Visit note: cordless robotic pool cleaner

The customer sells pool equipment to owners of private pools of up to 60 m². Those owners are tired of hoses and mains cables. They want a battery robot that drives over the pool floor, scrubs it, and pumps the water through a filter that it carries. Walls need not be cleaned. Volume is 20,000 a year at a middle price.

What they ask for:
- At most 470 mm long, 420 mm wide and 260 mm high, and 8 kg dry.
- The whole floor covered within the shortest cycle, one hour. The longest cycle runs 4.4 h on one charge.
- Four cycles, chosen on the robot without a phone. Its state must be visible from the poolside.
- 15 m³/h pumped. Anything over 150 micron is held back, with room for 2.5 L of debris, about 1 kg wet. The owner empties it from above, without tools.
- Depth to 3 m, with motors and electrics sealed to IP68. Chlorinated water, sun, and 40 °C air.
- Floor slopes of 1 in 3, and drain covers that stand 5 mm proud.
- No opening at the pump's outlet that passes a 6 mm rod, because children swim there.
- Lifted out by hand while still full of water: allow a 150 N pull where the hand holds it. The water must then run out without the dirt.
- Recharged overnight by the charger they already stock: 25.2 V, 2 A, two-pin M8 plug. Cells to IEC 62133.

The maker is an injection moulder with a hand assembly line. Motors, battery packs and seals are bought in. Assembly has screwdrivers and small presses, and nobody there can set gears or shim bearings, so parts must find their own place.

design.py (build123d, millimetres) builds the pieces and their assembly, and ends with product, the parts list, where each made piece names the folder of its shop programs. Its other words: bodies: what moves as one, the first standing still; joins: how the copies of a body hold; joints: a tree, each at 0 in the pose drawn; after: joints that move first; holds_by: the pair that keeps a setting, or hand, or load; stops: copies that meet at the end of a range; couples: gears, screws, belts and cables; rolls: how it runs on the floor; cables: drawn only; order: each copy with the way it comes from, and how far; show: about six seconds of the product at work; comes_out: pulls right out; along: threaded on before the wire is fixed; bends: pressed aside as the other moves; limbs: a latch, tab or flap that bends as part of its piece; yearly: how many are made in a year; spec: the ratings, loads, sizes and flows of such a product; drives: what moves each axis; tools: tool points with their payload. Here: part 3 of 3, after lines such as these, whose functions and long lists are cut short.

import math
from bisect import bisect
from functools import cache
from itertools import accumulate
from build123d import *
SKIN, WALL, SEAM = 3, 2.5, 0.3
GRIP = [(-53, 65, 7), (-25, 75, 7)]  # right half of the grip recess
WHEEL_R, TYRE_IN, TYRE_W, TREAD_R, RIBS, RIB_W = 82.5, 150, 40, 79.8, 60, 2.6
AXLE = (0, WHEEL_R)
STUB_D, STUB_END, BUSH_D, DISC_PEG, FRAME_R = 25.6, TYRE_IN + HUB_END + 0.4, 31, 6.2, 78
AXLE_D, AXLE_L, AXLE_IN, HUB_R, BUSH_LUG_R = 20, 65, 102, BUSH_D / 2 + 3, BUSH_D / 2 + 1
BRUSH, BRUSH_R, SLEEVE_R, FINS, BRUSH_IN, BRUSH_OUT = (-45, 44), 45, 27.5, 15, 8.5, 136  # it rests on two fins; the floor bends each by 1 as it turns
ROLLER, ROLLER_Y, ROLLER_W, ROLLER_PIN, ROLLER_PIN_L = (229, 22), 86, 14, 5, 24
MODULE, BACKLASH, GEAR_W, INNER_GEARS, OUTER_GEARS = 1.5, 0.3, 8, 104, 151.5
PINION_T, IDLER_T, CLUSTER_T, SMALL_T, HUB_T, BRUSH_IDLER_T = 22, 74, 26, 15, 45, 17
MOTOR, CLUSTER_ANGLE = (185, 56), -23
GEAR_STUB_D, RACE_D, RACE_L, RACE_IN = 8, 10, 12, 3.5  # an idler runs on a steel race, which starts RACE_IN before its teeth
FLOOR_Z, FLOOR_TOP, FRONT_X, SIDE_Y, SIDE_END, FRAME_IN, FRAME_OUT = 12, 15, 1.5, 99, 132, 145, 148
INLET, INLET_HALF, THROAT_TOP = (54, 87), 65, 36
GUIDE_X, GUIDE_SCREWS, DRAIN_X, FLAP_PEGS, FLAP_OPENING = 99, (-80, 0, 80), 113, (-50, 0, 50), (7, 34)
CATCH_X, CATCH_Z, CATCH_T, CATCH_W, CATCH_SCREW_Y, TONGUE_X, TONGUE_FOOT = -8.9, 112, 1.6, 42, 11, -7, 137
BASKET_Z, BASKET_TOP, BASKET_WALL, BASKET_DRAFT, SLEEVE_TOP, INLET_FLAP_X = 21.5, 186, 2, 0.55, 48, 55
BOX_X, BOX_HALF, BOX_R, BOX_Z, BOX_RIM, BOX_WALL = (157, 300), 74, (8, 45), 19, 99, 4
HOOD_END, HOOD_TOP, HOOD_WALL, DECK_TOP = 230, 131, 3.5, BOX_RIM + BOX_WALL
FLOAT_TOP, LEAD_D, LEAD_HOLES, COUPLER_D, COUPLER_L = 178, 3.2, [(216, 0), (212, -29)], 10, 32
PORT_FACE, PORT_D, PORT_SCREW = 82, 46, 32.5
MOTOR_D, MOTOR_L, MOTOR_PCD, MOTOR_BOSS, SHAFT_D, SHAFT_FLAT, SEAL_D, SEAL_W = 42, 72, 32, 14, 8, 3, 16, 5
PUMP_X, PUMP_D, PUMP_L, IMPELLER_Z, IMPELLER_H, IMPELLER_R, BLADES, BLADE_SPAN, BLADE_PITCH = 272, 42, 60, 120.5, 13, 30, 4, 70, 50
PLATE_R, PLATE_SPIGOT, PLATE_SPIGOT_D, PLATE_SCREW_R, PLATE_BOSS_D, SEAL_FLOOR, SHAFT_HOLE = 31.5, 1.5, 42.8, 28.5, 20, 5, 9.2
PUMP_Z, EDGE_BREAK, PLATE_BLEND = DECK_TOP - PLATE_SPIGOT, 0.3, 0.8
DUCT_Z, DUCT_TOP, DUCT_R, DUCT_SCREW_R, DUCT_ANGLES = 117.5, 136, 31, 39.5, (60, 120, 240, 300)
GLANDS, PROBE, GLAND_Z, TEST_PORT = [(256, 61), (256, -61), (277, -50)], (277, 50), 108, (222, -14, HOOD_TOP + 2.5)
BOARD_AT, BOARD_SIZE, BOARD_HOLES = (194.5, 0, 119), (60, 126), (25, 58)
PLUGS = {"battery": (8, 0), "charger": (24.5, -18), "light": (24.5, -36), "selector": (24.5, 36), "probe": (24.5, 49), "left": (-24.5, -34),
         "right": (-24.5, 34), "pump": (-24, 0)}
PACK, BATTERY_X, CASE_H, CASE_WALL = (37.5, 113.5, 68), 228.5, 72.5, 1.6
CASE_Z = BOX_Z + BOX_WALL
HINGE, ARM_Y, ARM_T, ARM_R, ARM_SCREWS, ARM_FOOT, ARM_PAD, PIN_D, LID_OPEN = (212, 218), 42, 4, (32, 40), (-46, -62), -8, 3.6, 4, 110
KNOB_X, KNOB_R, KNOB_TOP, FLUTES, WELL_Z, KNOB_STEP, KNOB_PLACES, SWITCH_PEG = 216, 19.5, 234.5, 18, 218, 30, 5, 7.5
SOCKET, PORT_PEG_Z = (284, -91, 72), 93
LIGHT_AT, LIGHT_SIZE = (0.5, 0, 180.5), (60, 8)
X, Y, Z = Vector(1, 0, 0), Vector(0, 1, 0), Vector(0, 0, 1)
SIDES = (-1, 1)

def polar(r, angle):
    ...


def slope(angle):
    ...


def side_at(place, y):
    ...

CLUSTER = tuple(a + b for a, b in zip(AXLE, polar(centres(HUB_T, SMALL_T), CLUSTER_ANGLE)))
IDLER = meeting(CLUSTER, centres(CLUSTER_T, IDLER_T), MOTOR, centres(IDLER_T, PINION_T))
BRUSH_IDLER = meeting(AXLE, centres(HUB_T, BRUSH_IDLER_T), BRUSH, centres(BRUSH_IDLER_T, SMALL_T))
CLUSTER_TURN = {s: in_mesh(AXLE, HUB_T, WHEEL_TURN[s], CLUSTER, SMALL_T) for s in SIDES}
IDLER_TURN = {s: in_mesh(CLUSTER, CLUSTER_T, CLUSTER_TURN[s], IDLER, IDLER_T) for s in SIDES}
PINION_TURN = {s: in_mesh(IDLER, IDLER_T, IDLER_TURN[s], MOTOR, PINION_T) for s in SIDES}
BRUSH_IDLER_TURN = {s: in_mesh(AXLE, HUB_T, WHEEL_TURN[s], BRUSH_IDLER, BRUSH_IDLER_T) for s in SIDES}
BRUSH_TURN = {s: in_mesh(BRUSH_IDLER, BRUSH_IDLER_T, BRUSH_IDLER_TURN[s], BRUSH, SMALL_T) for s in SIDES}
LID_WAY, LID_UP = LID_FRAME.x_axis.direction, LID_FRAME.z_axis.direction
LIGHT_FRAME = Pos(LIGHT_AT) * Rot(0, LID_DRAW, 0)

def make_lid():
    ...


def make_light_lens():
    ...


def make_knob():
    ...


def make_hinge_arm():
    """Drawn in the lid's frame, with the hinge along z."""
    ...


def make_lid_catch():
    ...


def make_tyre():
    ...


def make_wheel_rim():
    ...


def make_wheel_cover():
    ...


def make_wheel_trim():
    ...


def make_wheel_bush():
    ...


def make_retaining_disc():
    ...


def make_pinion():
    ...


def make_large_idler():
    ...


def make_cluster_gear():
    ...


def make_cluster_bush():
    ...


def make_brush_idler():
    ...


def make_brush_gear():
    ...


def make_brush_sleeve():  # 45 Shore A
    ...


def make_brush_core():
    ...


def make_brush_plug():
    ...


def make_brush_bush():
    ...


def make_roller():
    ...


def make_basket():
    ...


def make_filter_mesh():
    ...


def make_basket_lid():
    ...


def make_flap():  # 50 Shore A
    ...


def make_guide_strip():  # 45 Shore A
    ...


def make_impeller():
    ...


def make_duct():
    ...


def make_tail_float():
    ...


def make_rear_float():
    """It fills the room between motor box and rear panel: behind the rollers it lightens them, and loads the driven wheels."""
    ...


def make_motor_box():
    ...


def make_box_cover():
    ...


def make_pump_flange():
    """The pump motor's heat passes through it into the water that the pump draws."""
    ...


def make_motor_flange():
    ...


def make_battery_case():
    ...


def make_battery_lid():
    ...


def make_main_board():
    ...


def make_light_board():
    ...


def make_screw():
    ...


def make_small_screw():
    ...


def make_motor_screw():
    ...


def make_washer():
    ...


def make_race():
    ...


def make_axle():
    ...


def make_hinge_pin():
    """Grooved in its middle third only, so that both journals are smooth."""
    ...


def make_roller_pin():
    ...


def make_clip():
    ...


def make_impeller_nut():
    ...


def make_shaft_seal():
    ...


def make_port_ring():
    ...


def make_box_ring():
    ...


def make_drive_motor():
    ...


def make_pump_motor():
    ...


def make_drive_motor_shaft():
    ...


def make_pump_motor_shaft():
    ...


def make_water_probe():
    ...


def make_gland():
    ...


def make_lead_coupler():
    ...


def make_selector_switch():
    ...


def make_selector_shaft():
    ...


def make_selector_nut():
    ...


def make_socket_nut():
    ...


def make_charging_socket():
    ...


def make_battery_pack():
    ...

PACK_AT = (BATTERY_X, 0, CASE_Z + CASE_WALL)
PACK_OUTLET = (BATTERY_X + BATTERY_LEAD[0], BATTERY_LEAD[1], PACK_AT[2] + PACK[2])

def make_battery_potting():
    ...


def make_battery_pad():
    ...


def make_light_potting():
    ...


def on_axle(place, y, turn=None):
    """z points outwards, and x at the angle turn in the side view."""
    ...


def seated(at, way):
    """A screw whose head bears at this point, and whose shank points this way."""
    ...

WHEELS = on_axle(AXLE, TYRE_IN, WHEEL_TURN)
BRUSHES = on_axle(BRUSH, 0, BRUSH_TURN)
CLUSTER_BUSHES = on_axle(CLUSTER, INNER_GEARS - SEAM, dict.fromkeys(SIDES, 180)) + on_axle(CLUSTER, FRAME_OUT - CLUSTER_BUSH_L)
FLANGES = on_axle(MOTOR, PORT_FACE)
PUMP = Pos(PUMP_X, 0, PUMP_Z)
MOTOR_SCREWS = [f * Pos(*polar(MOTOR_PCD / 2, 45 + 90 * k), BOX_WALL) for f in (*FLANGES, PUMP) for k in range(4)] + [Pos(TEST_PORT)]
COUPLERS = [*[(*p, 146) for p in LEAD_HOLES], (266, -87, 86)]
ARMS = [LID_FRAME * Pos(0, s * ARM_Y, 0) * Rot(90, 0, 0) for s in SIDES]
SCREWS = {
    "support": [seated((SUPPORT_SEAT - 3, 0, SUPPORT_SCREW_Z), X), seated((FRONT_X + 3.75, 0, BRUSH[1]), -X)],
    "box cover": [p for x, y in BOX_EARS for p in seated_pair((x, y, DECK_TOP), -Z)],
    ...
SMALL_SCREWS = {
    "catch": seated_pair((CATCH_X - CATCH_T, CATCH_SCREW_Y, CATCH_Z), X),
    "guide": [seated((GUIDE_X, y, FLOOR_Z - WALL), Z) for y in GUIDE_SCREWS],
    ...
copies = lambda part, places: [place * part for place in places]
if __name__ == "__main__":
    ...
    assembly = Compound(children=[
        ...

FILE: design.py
        Pos(KNOB_X, 0, WELL_Z + 0.6) * make_knob(),  # Knob-1
        Pos() * make_lid(),  # Lid-1
        Pos() * make_light_lens(),  # Light lens-1
        LIGHT_FRAME * Rot(0, -90, 0) * Rot(0, 0, 90) * make_light_board(),  # Light board-1
        LIGHT_FRAME * make_light_potting(),  # Light potting-1
        *copies(make_hinge_arm(), ARMS),  # Hinge arm
        *copies(make_hinge_pin(), [arm * Pos(0, 0, -6) for arm in ARMS]),  # Hinge pin
        Pos(CATCH_X, 0, CATCH_Z) * make_lid_catch(),  # Lid catch-1
        *copies(make_tyre(), WHEELS),  # Tyre
        *copies(make_wheel_rim(), WHEELS),  # Wheel rim
        *copies(make_wheel_cover(), WHEELS),  # Wheel cover
        *copies(make_wheel_trim(), WHEELS),  # Wheel trim
        *copies(make_wheel_bush(), on_axle(AXLE, TYRE_IN)),  # Wheel bush
        *copies(make_axle(), on_axle(AXLE, AXLE_IN)),  # Axle
        *copies(make_retaining_disc(), on_axle(AXLE, STUB_END)),  # Retaining disc
        *copies(make_pinion(), on_axle(MOTOR, INNER_GEARS, PINION_TURN)),  # Pinion
        *copies(make_clip(), on_axle(MOTOR, INNER_GEARS + GEAR_W + 0.1, PINION_TURN)),  # Clip
        *copies(make_large_idler(), on_axle(IDLER, INNER_GEARS, IDLER_TURN)),  # Large idler
        *copies(make_cluster_gear(), on_axle(CLUSTER, INNER_GEARS, CLUSTER_TURN)),  # Cluster gear
        *copies(make_cluster_bush(), CLUSTER_BUSHES),  # Cluster bush
        *copies(make_race(), on_axle(IDLER, INNER_GEARS - RACE_IN) + on_axle(BRUSH_IDLER, OUTER_GEARS - RACE_IN)),  # Idler race
        *copies(make_brush_idler(), on_axle(BRUSH_IDLER, OUTER_GEARS, BRUSH_IDLER_TURN)),  # Brush idler
        *copies(make_brush_gear(), on_axle(BRUSH, OUTER_GEARS, BRUSH_TURN)),  # Brush gear
        *copies(make_brush_sleeve(), BRUSHES),  # Brush sleeve
        *copies(make_brush_core(), BRUSHES),  # Brush core
        *copies(make_brush_plug(), BRUSHES),  # Brush plug
        *copies(make_brush_bush(), [b * Pos(0, 0, BRUSH_IN - 3) for b in BRUSHES] + on_axle(BRUSH, FRAME_OUT - 9)),  # Brush bush
        *copies(make_roller(), on_axle(ROLLER, ROLLER_Y)),  # Roller
        *copies(make_roller_pin(), on_axle(ROLLER, ROLLER_Y - ROLLER_W / 2 - 1 - WALL)),  # Roller pin
        Pos() * make_basket(),  # Basket-1
        Pos() * make_filter_mesh(),  # Filter mesh-1
        Pos() * make_basket_lid(),  # Basket lid-1
        *copies(make_flap(), [Pos(INLET_FLAP_X, 0, SLEEVE_TOP) * Rot(180, 0, 0), Pos(DRAIN_X, 0, FLOOR_Z)]),  # Flap
        Pos(GUIDE_X, 0, FLOOR_Z) * make_guide_strip(),  # Guide strip-1
        Pos() * make_tail_float(),  # Tail float-1
        Pos() * make_rear_float(),  # Rear float-1
        Pos() * make_motor_box(),  # Motor box-1
        Pos() * make_box_cover(),  # Box cover-1
        Pos(0, 0, BOX_RIM - 1.15) * make_box_ring(),  # Box O-ring-1
        *copies(make_motor_flange(), FLANGES),  # Motor flange
        *copies(make_port_ring(), [*on_axle(MOTOR, PORT_FACE - 1.45), Pos(PUMP_X, 0, DECK_TOP - 0.75)]),  # Flange O-ring
        PUMP * make_pump_flange(),  # Pump flange-1
        *copies(make_drive_motor(), on_axle(MOTOR, PORT_FACE, dict.fromkeys(SIDES, 90))),  # Drive motor
        *copies(make_drive_motor_shaft(), on_axle(MOTOR, PORT_FACE, PINION_TURN)),  # Drive motor shaft
        PUMP * Rot(0, 0, 90) * make_pump_motor(),  # Pump motor-1
        PUMP * make_pump_motor_shaft(),  # Pump motor shaft-1
        *copies(make_shaft_seal(), [f * Pos(0, 0, SEAL_FLOOR) for f in (*FLANGES, PUMP, PUMP * Pos(0, 0, SEAL_W))]),  # Shaft seal
        *copies(make_motor_screw(), MOTOR_SCREWS),  # Motor screw
        Pos(PUMP_X, 0, IMPELLER_Z) * make_impeller(),  # Impeller-1
        Pos(PUMP_X, 0, IMPELLER_Z + IMPELLER_H) * make_impeller_nut(),  # Impeller nut-1
        Pos(PUMP_X, 0, DUCT_Z) * make_duct(),  # Duct-1
        *copies(make_gland(), [Pos(*p, GLAND_Z) for p in GLANDS]),  # Cable gland
        Pos(*PROBE, GLAND_Z) * make_water_probe(),  # Water probe-1
        *copies(make_lead_coupler(), [Pos(p) for p in COUPLERS]),  # Lead coupler
        Pos(BOARD_AT) * Rot(180, 0, 0) * make_main_board(),  # Main board-1
        Pos(BATTERY_X, 0, CASE_Z) * make_battery_case(),  # Battery case-1
        Pos(BATTERY_X, 0, CASE_Z + CASE_H) * make_battery_lid(),  # Battery lid-1
        Pos(PACK_AT) * make_battery_pack(),  # Battery pack-1
        Pos() * make_battery_potting(),  # Battery potting-1
        Pos(BATTERY_X + 10, 0, CASE_Z + CASE_H + 1.5) * make_battery_pad(),  # Battery pad-1
        Pos(KNOB_X, 0, WELL_Z - WALL) * make_selector_switch(),  # Selector switch-1
        Pos(KNOB_X, 0, WELL_Z - WALL) * make_selector_shaft(),  # Selector shaft-1
        Pos(KNOB_X, 0, WELL_Z) * make_selector_nut(),  # Selector nut-1
        seated(SOCKET, Y) * make_charging_socket(),  # Charging socket-1
        seated(Vector(SOCKET) + Y * WALL, -Y) * make_socket_nut(),  # Socket nut-1
        *copies(make_washer(), [p * Pos(0, 0, -1) for group in ("idler", "brush idler", "brush") for p in SCREWS[group]]),  # Washer
        *copies(make_screw(), [p for group in SCREWS.values() for p in group]),  # Screw
        *copies(make_small_screw(), [p for group in SMALL_SCREWS.values() for p in group]),  # Small screw
    ])


def numbered(piece, groups):
    """The copies' names in each group of screws."""
    ends = list(accumulate(len(group) for group in groups.values()))
    return {key: [f"{piece}-{k + 1}" for k in range(end - len(group), end)] for (key, group), end in zip(groups.items(), ends)}


def made(name, material, finish, **more):
    return {name: {"folder": name.lower().replace(" ", "_"), "material": material, "finish": finish, **more}}


def bought(name, what, material=None, finish=None, **more):
    return {name: {"bought": what, **({"material": material} if material else {}), **({"finish": finish} if finish else {}), **more}}


def thread(male, d, pitch, z0, z1, x=0, y=0):
    return {"male": male, "d": d, "pitch": pitch, "from": [x, y, z0], "to": [x, y, z1]}


def put(what, way=None, travel=None, **more):
    return {"put": [what] if isinstance(what, str) else list(what), **({"from": list(way), "travel": travel} if way else {}), **more}


def each(piece, *numbers):
    return [f"{piece}-{k}" for k in numbers]


def hinge(name, at, axis=Y, **more):
    return {"name": name, "type": "hinge", "on": "frame", "moves": name, "at": list(at), "axis": list(axis), **more}


def plug(name, z=BOARD_AT[2] - 1.6):
    return BOARD_AT[0] + PLUGS[name][0], PLUGS[name][1], z


def lead(d, *corners):
    """A cable from corner to corner, bent at three diameters; a fourth entry names another body than the frame."""
    points, bodies = [Vector(*c[:3]) for c in corners], [c[3] if c[3:] else "frame" for c in corners]
    ways = [(b - a).normalized() for a, b in zip(points, points[1:])]
    through = [(bodies[0], points[0], ways[0])]
    for body, point, before, after in zip(bodies[1:], points[1:], ways, ways[1:]):
        reach = 3.05 * d * slope(before.get_angle(after) / 2)
        through += [(body, point - before * reach, before), (body, point + after * reach, after)]
    through.append((bodies[-1], points[-1], ways[-1]))
    return {"d": d, "finish": "black rubber", "through": [[body, list(point), list(way)] for body, point, way in through]}


BIG, SMALL = numbered("Screw", SCREWS), numbered("Small screw", SMALL_SCREWS)
HANDS = [("left", 1, -1), ("right", 2, 1)]
WHITE, BLACK, GLOSS, DARK, NATURAL, STEEL = "#f4f4f4 plastic", "#222325 plastic", "#141416 plastic", "#333436 plastic", "#e9e6dc plastic", "stainless steel"
ACETAL, A4 = "acetal (POM)", "stainless steel 316"
DRIVE_MOTOR = "brushless planetary gear motor 42 mm, 24 V, 51:1, 85 rpm, 0.8 N m, 10 W, Hall sensor encoder"
PUMP_MOTOR = "brushless motor 42 mm, 24 V, 45 W, 2800 rpm, 0.15 N m, two ball bearings, Hall sensor encoder"
SELECTOR = "sealed rotary switch IP68, 2 poles, 5 positions with detents, 6 mm knurled split shaft, M10 bush, potted lead"
SOCKET_UNIT = "sealed charging socket IP68, M8, 2 pins, 30 V 3 A, potted lead"
MOTOR_THREADS = [thread(False, 3, 0.5, 0, -7, *polar(MOTOR_PCD / 2, 45 + 90 * k)) for k in range(4)]
MOTOR_SOCKET, PUMP_SOCKET = PORT_FACE - MOTOR_L - 2.7, PUMP_Z - PUMP_L - 2.7
PUMP_RPM = 2500  # on 21.6 V: 15 m3/h against 5 kPa, at 0.13 N m with the seals
WHEEL_SPEED = 138  # degrees a second: 23 rpm, 12 m a minute


def side_steps(k, s, stage):
    out, pick = Y * s, lambda names: names[k - 1::2]
    frame = ("Left" if s < 0 else "Right") + " side frame-1"
    return {
        "motor": [{"group": f"drive {k}", "steps": [
            put(f"Motor flange-{k}"), put([f"Drive motor-{k}", f"Drive motor shaft-{k}"], -out, 45),
            put(each("Motor screw", *range(4 * k - 3, 4 * k + 1)), out, 15),
            put(f"Shaft seal-{k}", out, 35),  # every seal goes on over a thin sleeve that covers the shaft's flat and its groove or thread
            put(f"Flange O-ring-{k}", -out, 75)]},
            put(f"@drive {k}", out, 85), put(pick(SMALL["flange"]), out, 15), put(f"Pinion-{k}", out, 15),
            put(f"Clip-{k}", -on_axle(MOTOR, 0, PINION_TURN)[k - 1].x_axis.direction, 15)],
        "gears": [
            put(f"Idler race-{k}", out, 15), put(f"Large idler-{k}", path=[list(out * (RACE_L + 0.5)), list(Z * 140)]), put(f"Washer-{k}", out, 15),
            put(pick(BIG["idler"]), out, 20), put(f"Cluster bush-{k}", out, 12), put(f"Cluster gear-{k}", out, 60), put(f"Axle-{k}", out, 50),
            {"group": f"brush {k}", "steps": [put(f"Brush core-{k}"), put(f"Brush sleeve-{k}", -out, 135), put(f"Brush bush-{k}", -out, 12),
                                              put(f"Brush plug-{k}", out, 15)]},
            put(f"@brush {k}", out, 150),
            {"group": f"frame {k}", "steps": [put(frame), put(f"Brush bush-{k + 2}", -out, 12), put(f"Cluster bush-{k + 2}", -out, 12)]},
            put(f"@frame {k}", out, 60), put(pick(BIG["frame"]), out, 45),
            put(f"Brush gear-{k}", out, 15), put(f"Washer-{k + 4}", out, 10), put(pick(BIG["brush"]), out, 20),
            put(f"Idler race-{k + 2}", out, 15), put(f"Brush idler-{k}", out, 15), put(f"Washer-{k + 2}", out, 10), put(pick(BIG["brush idler"]), out, 20),
            put(f"Wheel bush-{k}", out, 40)],
        "wheel": [
            {"group": f"wheel {k}", "steps": [put(f"Wheel rim-{k}"), put(f"Tyre-{k}", out, 45)]}, put(f"@wheel {k}", out, 45),
            put(f"Retaining disc-{k}", out, 20), put(pick(BIG["wheel"]), out, 25),
            {"group": f"cover {k}", "steps": [put(f"Wheel cover-{k}"), put(f"Wheel trim-{k}", out, 10)]}, put(f"@cover {k}", out, 30)],
    }[stage]


def both(stage):
    return [step for _, k, s in HANDS for step in side_steps(k, s, stage)]


product = {
    "name": "Cordless robotic pool cleaner",
    "yearly": 20000,

    "pieces": {name: entry for piece in [
        made("Chassis", "ASA", DARK), made("Left side frame", "ASA", WHITE), made("Right side frame", "ASA", WHITE),
        made("Centre support", "ASA", WHITE),
        made("Front shell", "ASA", WHITE), made("Left skirt", "ASA", WHITE), made("Right skirt", "ASA", WHITE),
        made("Tail cover", "ASA", "#606265 plastic"),
        made("Guard", "ASA", "#606265 plastic"), made("Collar", "ASA", WHITE), made("Rear cap", "ASA", "#2b2c2e plastic"),
        made("Rear panel", "ASA", BLACK), made("Port cover", "TPE", "#28292b plastic"), made("Knob", ACETAL, GLOSS),
        made("Lid", "ASA", GLOSS), made("Light lens", "PC", "#e9eef2 plastic"), made("Light board", "FR4", "green"),
        made("Hinge arm", "PBT-GF30", BLACK), made("Lid catch", ACETAL, BLACK, flexible=True),
        made("Tyre", "TPU", "#414244 plastic"), made("Wheel rim", ACETAL, DARK), made("Wheel cover", "ASA", "#cfd0d2 plastic"),
        made("Wheel trim", "ASA", BLACK, set=True),
        made("Wheel bush", "HDPE", NATURAL), made("Retaining disc", "PA6", NATURAL),
        made("Pinion", ACETAL, NATURAL), made("Large idler", ACETAL, NATURAL), made("Cluster gear", ACETAL, NATURAL),
        made("Brush idler", ACETAL, NATURAL), made("Brush gear", ACETAL, NATURAL), made("Cluster bush", "HDPE", NATURAL),
        made("Brush sleeve", "TPE", "#343537 plastic"), made("Brush core", "ASA", BLACK), made("Brush plug", ACETAL, BLACK),
        made("Brush bush", "HDPE", DARK), made("Roller", ACETAL, BLACK),
        made("Basket", "PP", DARK), made("Basket lid", "PP", DARK), made("Flap", "silicone", "#3f8f8a rubber"), made("Guide strip", "TPE", BLACK),
        made("Tail float", "foam", "#46474a foam"), made("Rear float", "foam", "#46474a foam"),
        made("Motor box", "PC-ABS", "#55585c plastic"),
        made("Box cover", "PC-ABS", "#55585c plastic", threads=[*[thread(False, 12, 1.5, GLAND_Z, BOX_RIM, *p) for p in (*GLANDS, PROBE)],
                                                                thread(False, 3, 0.5, TEST_PORT[2], HOOD_TOP - HOOD_WALL, *TEST_PORT[:2])]),
        made("Motor flange", "PC-ABS", "#55585c plastic"), made("Pump flange", A4, STEEL),
        made("Impeller", "PP-GF30", "#2f6fb5 plastic"), made("Duct", "PP-GF30", BLACK), made("Main board", "FR4", "green"),
        made("Battery case", "ABS V0", BLACK), made("Battery lid", "ABS V0", BLACK),
        bought("Drive motor", DRIVE_MOTOR, "steel", "steel", grams=470, threads=MOTOR_THREADS),
        bought("Drive motor shaft", DRIVE_MOTOR, A4, STEEL, grams=18),
        bought("Pump motor", PUMP_MOTOR, "steel", "steel", grams=440, threads=MOTOR_THREADS),
        bought("Pump motor shaft", PUMP_MOTOR, A4, STEEL, grams=20,
               threads=[thread(True, 5, 0.8, IMPELLER_Z - PUMP_Z + IMPELLER_H - WALL, IMPELLER_Z - PUMP_Z + IMPELLER_H + 8)]),
        bought("Shaft seal", "rotary shaft seal 8 x 16 x 5, two lips, FKM, stainless spring", "rubber FKM", "black rubber", grams=1.5),  # grease between the pump's two is not drawn
        bought("Box O-ring", "O-ring 170 x 3, EPDM", "rubber EPDM", "black rubber"),
        bought("Flange O-ring", "ORING 46x2", "rubber EPDM", "black rubber"),
        bought("Cable gland", "potted lead gland M12 x 1.5 for a 3.2 mm lead, nylon, O-ring under the hexagon, IP68", "PA6", "light grey plastic",
               grams=4, threads=[thread(True, 12, 1.5, 0, -8)]),
        bought("Lead coupler", "sealed in-line connector M8, IP68, keyed, 2 to 6 pins, 30 V 2 A", "PA6", "black plastic", grams=5),
        bought("Water probe", "water sensor, two stainless electrodes potted in a nylon plug M12 x 1.5, O-ring under the hexagon, IP68", "PA6",
               "black plastic", grams=4, threads=[thread(True, 12, 1.5, 0, -8)]),
        bought("Battery pack", "lithium-ion battery pack 6S2P, 21.6 V 6.8 Ah, 10 A, welded, insulated and shrink-wrapped, with protection board "
               "and thermistor, IEC 62133", finish="blue plastic", grams=610),
        bought("Battery potting", "filled polyurethane potting resin", "resin", "black plastic", grams=36),
        bought("Light potting", "polyurethane potting resin, clear", "resin", "clear", grams=2),
        bought("Battery pad", "self-adhesive foam strip 10 x 2.7", "foam", "black foam", grams=0.5),
        bought("Filter mesh", "nylon filter mesh, 120 micron", "PA6 mesh", "white", grams=8),
        bought("Selector switch", SELECTOR, "PA6", "black plastic", grams=10, threads=[thread(True, 10, 0.75, 0.5, 6.5)]),
        bought("Selector shaft", SELECTOR, A4, STEEL, grams=3),
        bought("Selector nut", "panel nut M10 x 0.75, stainless", A4, STEEL, grams=1.5, threads=[thread(False, 10, 0.75, 0, 2.4)]),
        bought("Charging socket", SOCKET_UNIT, A4, STEEL, grams=6, threads=[thread(True, 8, 0.5, 0, -9)]),
        bought("Socket nut", "panel nut M8 x 0.5, stainless", A4, STEEL, grams=1, threads=[thread(False, 8, 0.5, 0, 2.4)]),
        bought("Hinge pin", "centre-grooved pin 4 x 12, ISO 8742", A4, STEEL, grams=1.2),
        bought("Roller pin", "clevis pin ISO 2341 A 5 x 24", A4, STEEL, grams=4.5),  # the motor box stands before its head
        bought("Axle", "ISO2338 20x65", A4, STEEL), bought("Idler race", "ground spacer sleeve 8 x 10 x 12", A4, STEEL, grams=2.7),
        bought("Clip", "DIN6799 5", A4, STEEL), bought("Impeller nut", "ISO7040 M5", A4, STEEL),
        bought("Washer", "large washer ISO 7093 M4, 4.3 x 12 x 1", A4, STEEL, grams=0.8),
        bought("Motor screw", "sealing screw, pan head M3 x 10, cross recess, O-ring under the head, nylon patch thread lock", A4, STEEL, grams=0.8,
               threads=[thread(True, 3, 0.5, 0, -10)]),
        bought("Screw", "TAPPING 3.5x13", A4, STEEL), bought("Small screw", "TAPPING 2.9x9.5", A4, STEEL),
    ] for name, entry in piece.items()},
    "bodies": {
        "frame": ["Chassis-1"],
        **{f"{hand} {body}": [f"{piece}-{k}" for piece in pieces] + ([BIG["brush"][k - 1], f"Washer-{k + 4}"] if body == "brush" else [])
           for hand, k, _ in HANDS for body, pieces in {
            "wheel": ["Wheel rim", "Tyre", "Wheel cover", "Wheel trim"], "cluster": ["Cluster gear"], "idler": ["Large idler"],
            "pinion": ["Drive motor shaft", "Pinion", "Clip"],
            "brush idler": ["Brush idler"], "brush": ["Brush core", "Brush sleeve", "Brush plug", "Brush gear", "Brush bush"],
            "roller": ["Roller"]}.items()},
        "impeller": ["Pump motor shaft-1", "Impeller-1", "Impeller nut-1"],
        "lid": ["Lid-1", "Light lens-1", "Light board-1", "Light potting-1", *each("Hinge arm", 1, 2), *each("Hinge pin", 1, 2), *SMALL["arm"]],
        "knob": ["Selector shaft-1", "Knob-1"],
        "basket": ["Basket-1", "Filter mesh-1", "Basket lid-1", "Flap-1"],
    },
    "joins": [
        *[join for hand, k, _ in HANDS for join in (
            [f"Tyre-{k}", f"Wheel rim-{k}", "snap"], [f"Wheel cover-{k}", f"Wheel rim-{k}", "snap"], [f"Wheel trim-{k}", f"Wheel cover-{k}", "stake"],
            [f"Brush bush-{k}", f"Brush core-{k}", "press"], [f"Brush bush-{k + 2}", f"{hand.title()} side frame-1", "press"],
            [f"Brush sleeve-{k}", f"Brush core-{k}", "press"],
            [f"Roller pin-{k}", "Chassis-1", "press"], [f"Hinge pin-{k}", f"Hinge arm-{k}", "press"],
            [f"Cluster bush-{k}", "Chassis-1", "press"], [f"Cluster bush-{k + 2}", f"{hand.title()} side frame-1", "press"],
            [f"Shaft seal-{k}", f"Motor flange-{k}", "press"], [f"Shaft seal-{k + 2}", "Pump flange-1", "press"])],
        ["Knob-1", "Selector shaft-1", "press"], ["Light lens-1", "Lid-1", "glue"], ["Light potting-1", "Light lens-1", "glue"],
        ["Light potting-1", "Light board-1", "glue"],
        ["Port cover-1", "Rear panel-1", "snap"], ["Flap-1", "Basket-1", "snap"], ["Flap-2", "Chassis-1", "snap"],
        ["Basket lid-1", "Basket-1", "snap"], ["Basket-1", "Filter mesh-1", "overmould"],
        ["Battery lid-1", "Battery case-1", "weld"],  # ultrasonic; the ridge that melts is not drawn
        ["Battery pad-1", "Battery lid-1", "glue"],
        ["Battery potting-1", "Battery case-1", "glue"], ["Battery potting-1", "Battery pack-1", "glue"],
    ],
    "joints": [
        *[hinge(f"{hand} {body}", side_at(place, s * y)) for hand, _, s in HANDS for body, place, y in (
            ("wheel", AXLE, TYRE_IN + 15), ("cluster", CLUSTER, FRAME_IN), ("idler", IDLER, INNER_GEARS + 4), ("pinion", MOTOR, PORT_FACE),
            ("brush idler", BRUSH_IDLER, OUTER_GEARS + 4), ("brush", BRUSH, FRAME_IN), ("roller", ROLLER, ROLLER_Y))],
        hinge("impeller", (PUMP_X, 0, PUMP_Z), Z),
        hinge("lid", side_at(HINGE, 0), range=[0, LID_OPEN], holds_by="hand"),  # its catch holds it shut, and open it lies past centre
        hinge("knob", (KNOB_X, 0, WELL_Z), Z, range=[-2 * KNOB_STEP, 2 * KNOB_STEP], holds_by=["Selector switch-1", "Selector shaft-1"]),
        {"name": "basket", "type": "slide", "on": "frame", "moves": "basket", "at": [INLET[0], 0, BASKET_Z], "axis": list(Z), "range": [0, 220],
         "comes_out": True, "holds_by": "hand", "after": {"lid": LID_OPEN}},  # the lid's ribs hold it down
    ],
    "stops": [{"joint": "lid", "at": LID_OPEN, "between": ["Hinge arm-1", "Rear cap-1"]},
              {"joint": "lid", "at": 0, "between": ["Lid-1", "Front shell-1"]}, {"joint": "basket", "at": 0, "between": ["Basket-1", "Chassis-1"]}],
    "limbs": [{"name": "inlet flap", "of": "Flap-1", "box": [[6, -70, -3], [40, 70, 1]], "at": [INLET_FLAP_X + 6, 0, SLEEVE_TOP + 0.75],
               "axis": list(-Y), "range": [0, 60]}],
    "bends": [["Lid catch-1", "Lid-1"]],
    "couples": [{"follows": f"{hand} {follower}", "drive": f"{hand} {driver}", "ratio": -teeth / other, "between": [f"{gear}-{k}", f"{mate}-{k}"]}
                for hand, k, _ in HANDS for follower, driver, teeth, other, gear, mate in (
        ("cluster", "wheel", HUB_T, SMALL_T, "Cluster gear", "Wheel rim"), ("idler", "cluster", CLUSTER_T, IDLER_T, "Large idler", "Cluster gear"),
        ("pinion", "idler", IDLER_T, PINION_T, "Pinion", "Large idler"),
        ("brush idler", "wheel", HUB_T, BRUSH_IDLER_T, "Brush idler", "Wheel rim"),
        ("brush", "brush idler", BRUSH_IDLER_T, SMALL_T, "Brush gear", "Brush idler"))],
    "drives": [*[{"joint": f"{hand} wheel", "by": [f"Drive motor-{k}", f"Drive motor shaft-{k}"], "rated": 1.5, "peak": 3, "speed": WHEEL_SPEED}
                 for hand, k, _ in HANDS],
               {"joint": "impeller", "by": ["Pump motor-1", "Pump motor shaft-1"], "rated": 0.15, "peak": 0.2, "speed": PUMP_RPM * 6}],
    "tools": [{"on": "Basket-1", "at": [115, 0, BASKET_Z + BASKET_WALL], "payload_kg": 1}],
    "rolls": {"along": [-1, 0, 0],
              "wheels": [[f"{hand} {joint}", f"{piece}-{k}"] for hand, k, _ in HANDS for joint, piece in (("wheel", "Tyre"), ("roller", "Roller"))]},
    # Rails: 21.6 V (25.2 V full) from the battery through its protection board and the 5 A fuse F1, 4.5 A at most; 3.3 V, 0.2 A, from the converter U1.
    # Pump motor: driver U5 (8 A peak), 2.1 A at work and 3.1 A at most, plug J5. Left and right drive motors: drivers U3 and U4, 0.5 A each, plugs J3 and J4.
    # Their Hall sensors are on the 3.3 V rail. Water probe: plug J8; the motors run only while it is wet. Gyroscope U6 is on the board.
    # Selector switch: plug J6; its second pole shuts U1 off in the off place, which stops controller and drivers. Light board: 21.6 V, 10 mA, switches Q1 and Q2, plug J7.
    # Charging socket: 25.2 V 2 A through the diode D2, plug J2; the charger also wakes U1, so that the light shows the charge.
    "cables": [
        # the leads of battery and drive motors have loops, so that the box cover lies upside down before the box while they are plugged in
        lead(4, PACK_OUTLET, (*PACK_OUTLET[:2], 106), (196, 22, 104), (196, 22, 80), (196, -52, 81), (171, -52, 81), (171, -14, 82),
             plug("battery", 86), plug("battery")),
        *[lead(4, (MOTOR[0], s * MOTOR_SOCKET, MOTOR[1] + 14), (MOTOR[0], s * MOTOR_SOCKET, 88), (192, s * 63, 88), (166, s * 63, 90), plug(hand, 98),
               plug(hand)) for hand, _, s in HANDS],
        lead(4, (PUMP_X, 14, PUMP_SOCKET), (PUMP_X, 52, PUMP_SOCKET), (252, 64.5, 44), (214, 64.5, 56), (202, 63, 94), (200, 30, 94),
             (180, 24, 93), plug("pump", 93), plug("pump")),
        lead(2, (*PROBE, GLAND_Z - 8), (*PROBE, 90), (256, 65.5, 90), (226, 63, 92), (222, 58, 104), plug("probe", 104), plug("probe")),
        # each outside lead has a coupler; those of selector and light draw up through the tail cover on their slack
        *[lead(LEAD_D, plug(name), plug(name, 103), (219, s * 65, 103), (219, s * 65, 80), (*gland, 80), (*gland, 150), (232, s * 74, 150), *rest)
          for name, s, gland, rest in (
            ("selector", 1, GLANDS[0], [(226, 30, 135), (*LEAD_HOLES[0], 135), (KNOB_X, 0, WELL_Z - WALL - 14)]),
            ("light", -1, GLANDS[1], [(234, LEAD_HOLES[1][1], 135), (*LEAD_HOLES[1], 135), (*LEAD_HOLES[1], 200), (180, -29, 204),
                                      (180, 28, 206), (150, 28, 214, "lid"),
                                      (135, 0, 222, "lid"), (72, 0, 222, "lid"), (36, 0, 209, "lid"), (2.5, 0, 189.5, "lid"),
                                      (2.5, 0, LIGHT_AT[2] + 1, "lid")]))],
        lead(LEAD_D, plug("charger"), plug("charger", 102), (201, -40, 102), (202, -64, 90), (216, -64.5, 66), (258, -63, 66),
             (*GLANDS[2], 70), (*GLANDS[2], 141),
             (*COUPLERS[2][:2], 138), (*COUPLERS[2][:2], 50), (SOCKET[0], -70, 50), (SOCKET[0], -70, SOCKET[2]),
             (SOCKET[0], SOCKET[1] + 9, SOCKET[2])),
    ],
    "order": [
        put("Chassis-1"), put(each("Roller", 1, 2), -Z, 50), *[put(f"Roller pin-{k}", -Y * s, 28) for _, k, s in HANDS],
        put("Flap-2", -Z, 10), put("Guide strip-1", -Z, 10), put(SMALL["guide"], -Z, 15),
        put("Lid catch-1", -X, 10), put(SMALL["catch"], -X, 15), put("Centre support-1", -X, 20), put(BIG["support"][0], -X, 75),
        put(BIG["support"][1], X, 20),
        {"group": "battery", "steps": [
            put("Battery case-1"), put("Battery pack-1", Z, 80), put("Battery potting-1", in_place="poured"), put("Battery lid-1", Z, 10),
            put("Battery pad-1", Z, 10)]},
        {"group": "pump", "steps": [
            put("Pump flange-1"), put(["Pump motor-1", "Pump motor shaft-1"], -Z, 50), put(each("Motor screw", 9, 10, 11, 12), Z, 25),
            put("Shaft seal-3", Z, 40), put("Shaft seal-4", Z, 35)]},
        {"group": "box cover", "steps": [
            put("Box cover-1"), put("Flange O-ring-3", Z, 10), put("@pump", Z, 85), put(SMALL["pump"], Z, 25), put("Water probe-1", Z, 15),
            put(each("Cable gland", 1, 2, 3), Z, 15), put("Main board-1", -Z, 30), put(SMALL["board"], -Z, 30)]},
        {"group": "motor unit", "steps": [
            put("Motor box-1"), *both("motor"), put("@battery", Z, 85), put("Box O-ring-1", Z, 10),
            put("@box cover", Z, 60), put(BIG["box cover"], Z, 20), put("Motor screw-13", Z, 15),
            put("Impeller-1", Z, 30), put("Impeller nut-1", Z, 15), put("Duct-1", Z, 30), put(SMALL["duct"], Z, 25)]},
        put("@motor unit", Z, 140), put(BIG["box"], -Z, 25), *both("gears"),
        put("Front shell-1", Z, 120), put(BIG["shell"][:2], -Z, 135), put(BIG["shell"][2:], Z, 20),
        {"group": "rear panel", "steps": [put("Rear panel-1"), put("Charging socket-1", -Y, 20), put("Socket nut-1", Y, 12),
                                          put("Port cover-1", -Y, 15)]},
        put("Rear float-1", X, 45), put("@rear panel", X, 100), put(BIG["panel"], X, 30), put("Tail float-1", Z, 20),
        put(each("Lead coupler", 1, 2, 3), Z, 60),
        put("Tail cover-1", Z, 160), put(BIG["tail"], Z, 75), put("Guard-1", Z, 50), put(SMALL["guard"], Z, 25),
        put("Left skirt-1", -Y, 60), put("Right skirt-1", Y, 60), put(BIG["skirt"], -Z, 110), *both("wheel"),
        {"group": "basket", "steps": [put("Filter mesh-1"), put("Basket-1", -Z, 170), put("Flap-1", Z, 150), put("Basket lid-1", Z, 15)]},
        put("@basket", Z, 220),
        put("Collar-1", Z, 45), put(SMALL["collar"], Z, 30),
        {"group": "lid", "steps": [
            put("Lid-1"), put("Light lens-1", LID_WAY, 40), put("Light board-1", LID_WAY, 20), put("Light potting-1", in_place="poured"),
            *[step for _, k, s in HANDS for step in ({"group": f"arm {k}", "steps": [put(f"Hinge arm-{k}"), put(f"Hinge pin-{k}", Y * s, 15)]},
                    put(f"@arm {k}", -LID_UP, 30))], put(SMALL["arm"], -LID_UP, 20)]},
        put("@lid", Z, 100),
        {"group": "cap", "steps": [put("Rear cap-1"), put(["Selector switch-1", "Selector shaft-1"], -Z, 30), put("Selector nut-1", Z, 20)]},
        put("@cap", (0.76, 0, 0.65), 70), put(SMALL["cap"], Z, 25), put("Knob-1", Z, 20),
    ],
    "show": [{"light": True, "seconds": 0.4}, {"move": {"knob": KNOB_STEP}, "seconds": 0.5},
             {"move": {"roll": 400, "impeller": 3600}, "seconds": 2.5, "steady": True},
             {"move": {"lid": LID_OPEN}, "seconds": 1}, {"move": {"basket": 130}, "seconds": 0.8}, {"move": {"basket": 0}, "seconds": 0.6},
             {"move": {"lid": 0}, "seconds": 0.8}],
    # watts is the mean of the longest cycle (55 at full speed), and ip that of motor box, light and controls: the hull floods
    "spec": {"grams": 7000, "volts": 21.6, "watts": 32, "run_hours": 4.4, "ip": 68, "depth_m": 3, "use": "outdoor, wet", "ambient": 40,
             "loads": [{"on": "Front shell-1", "newtons": 150, "way": [-0.97, 0, 0.25], "at": [GRIP[0][0], 0, 122]}],  # lifted out by the grip, full of water
             # about three tenths of the pump's flow enter by the seams and pass the basket by; only the way through it is listed
             "flows": [{"of": "water", "bar": 0.05, "open": {"inlet flap": 60}, "in": [sum(INLET) / 2, 0, FLOOR_TOP],
                        "out": [PUMP_X, 0, DUCT_TOP + 15], "bore": 6}]},
}
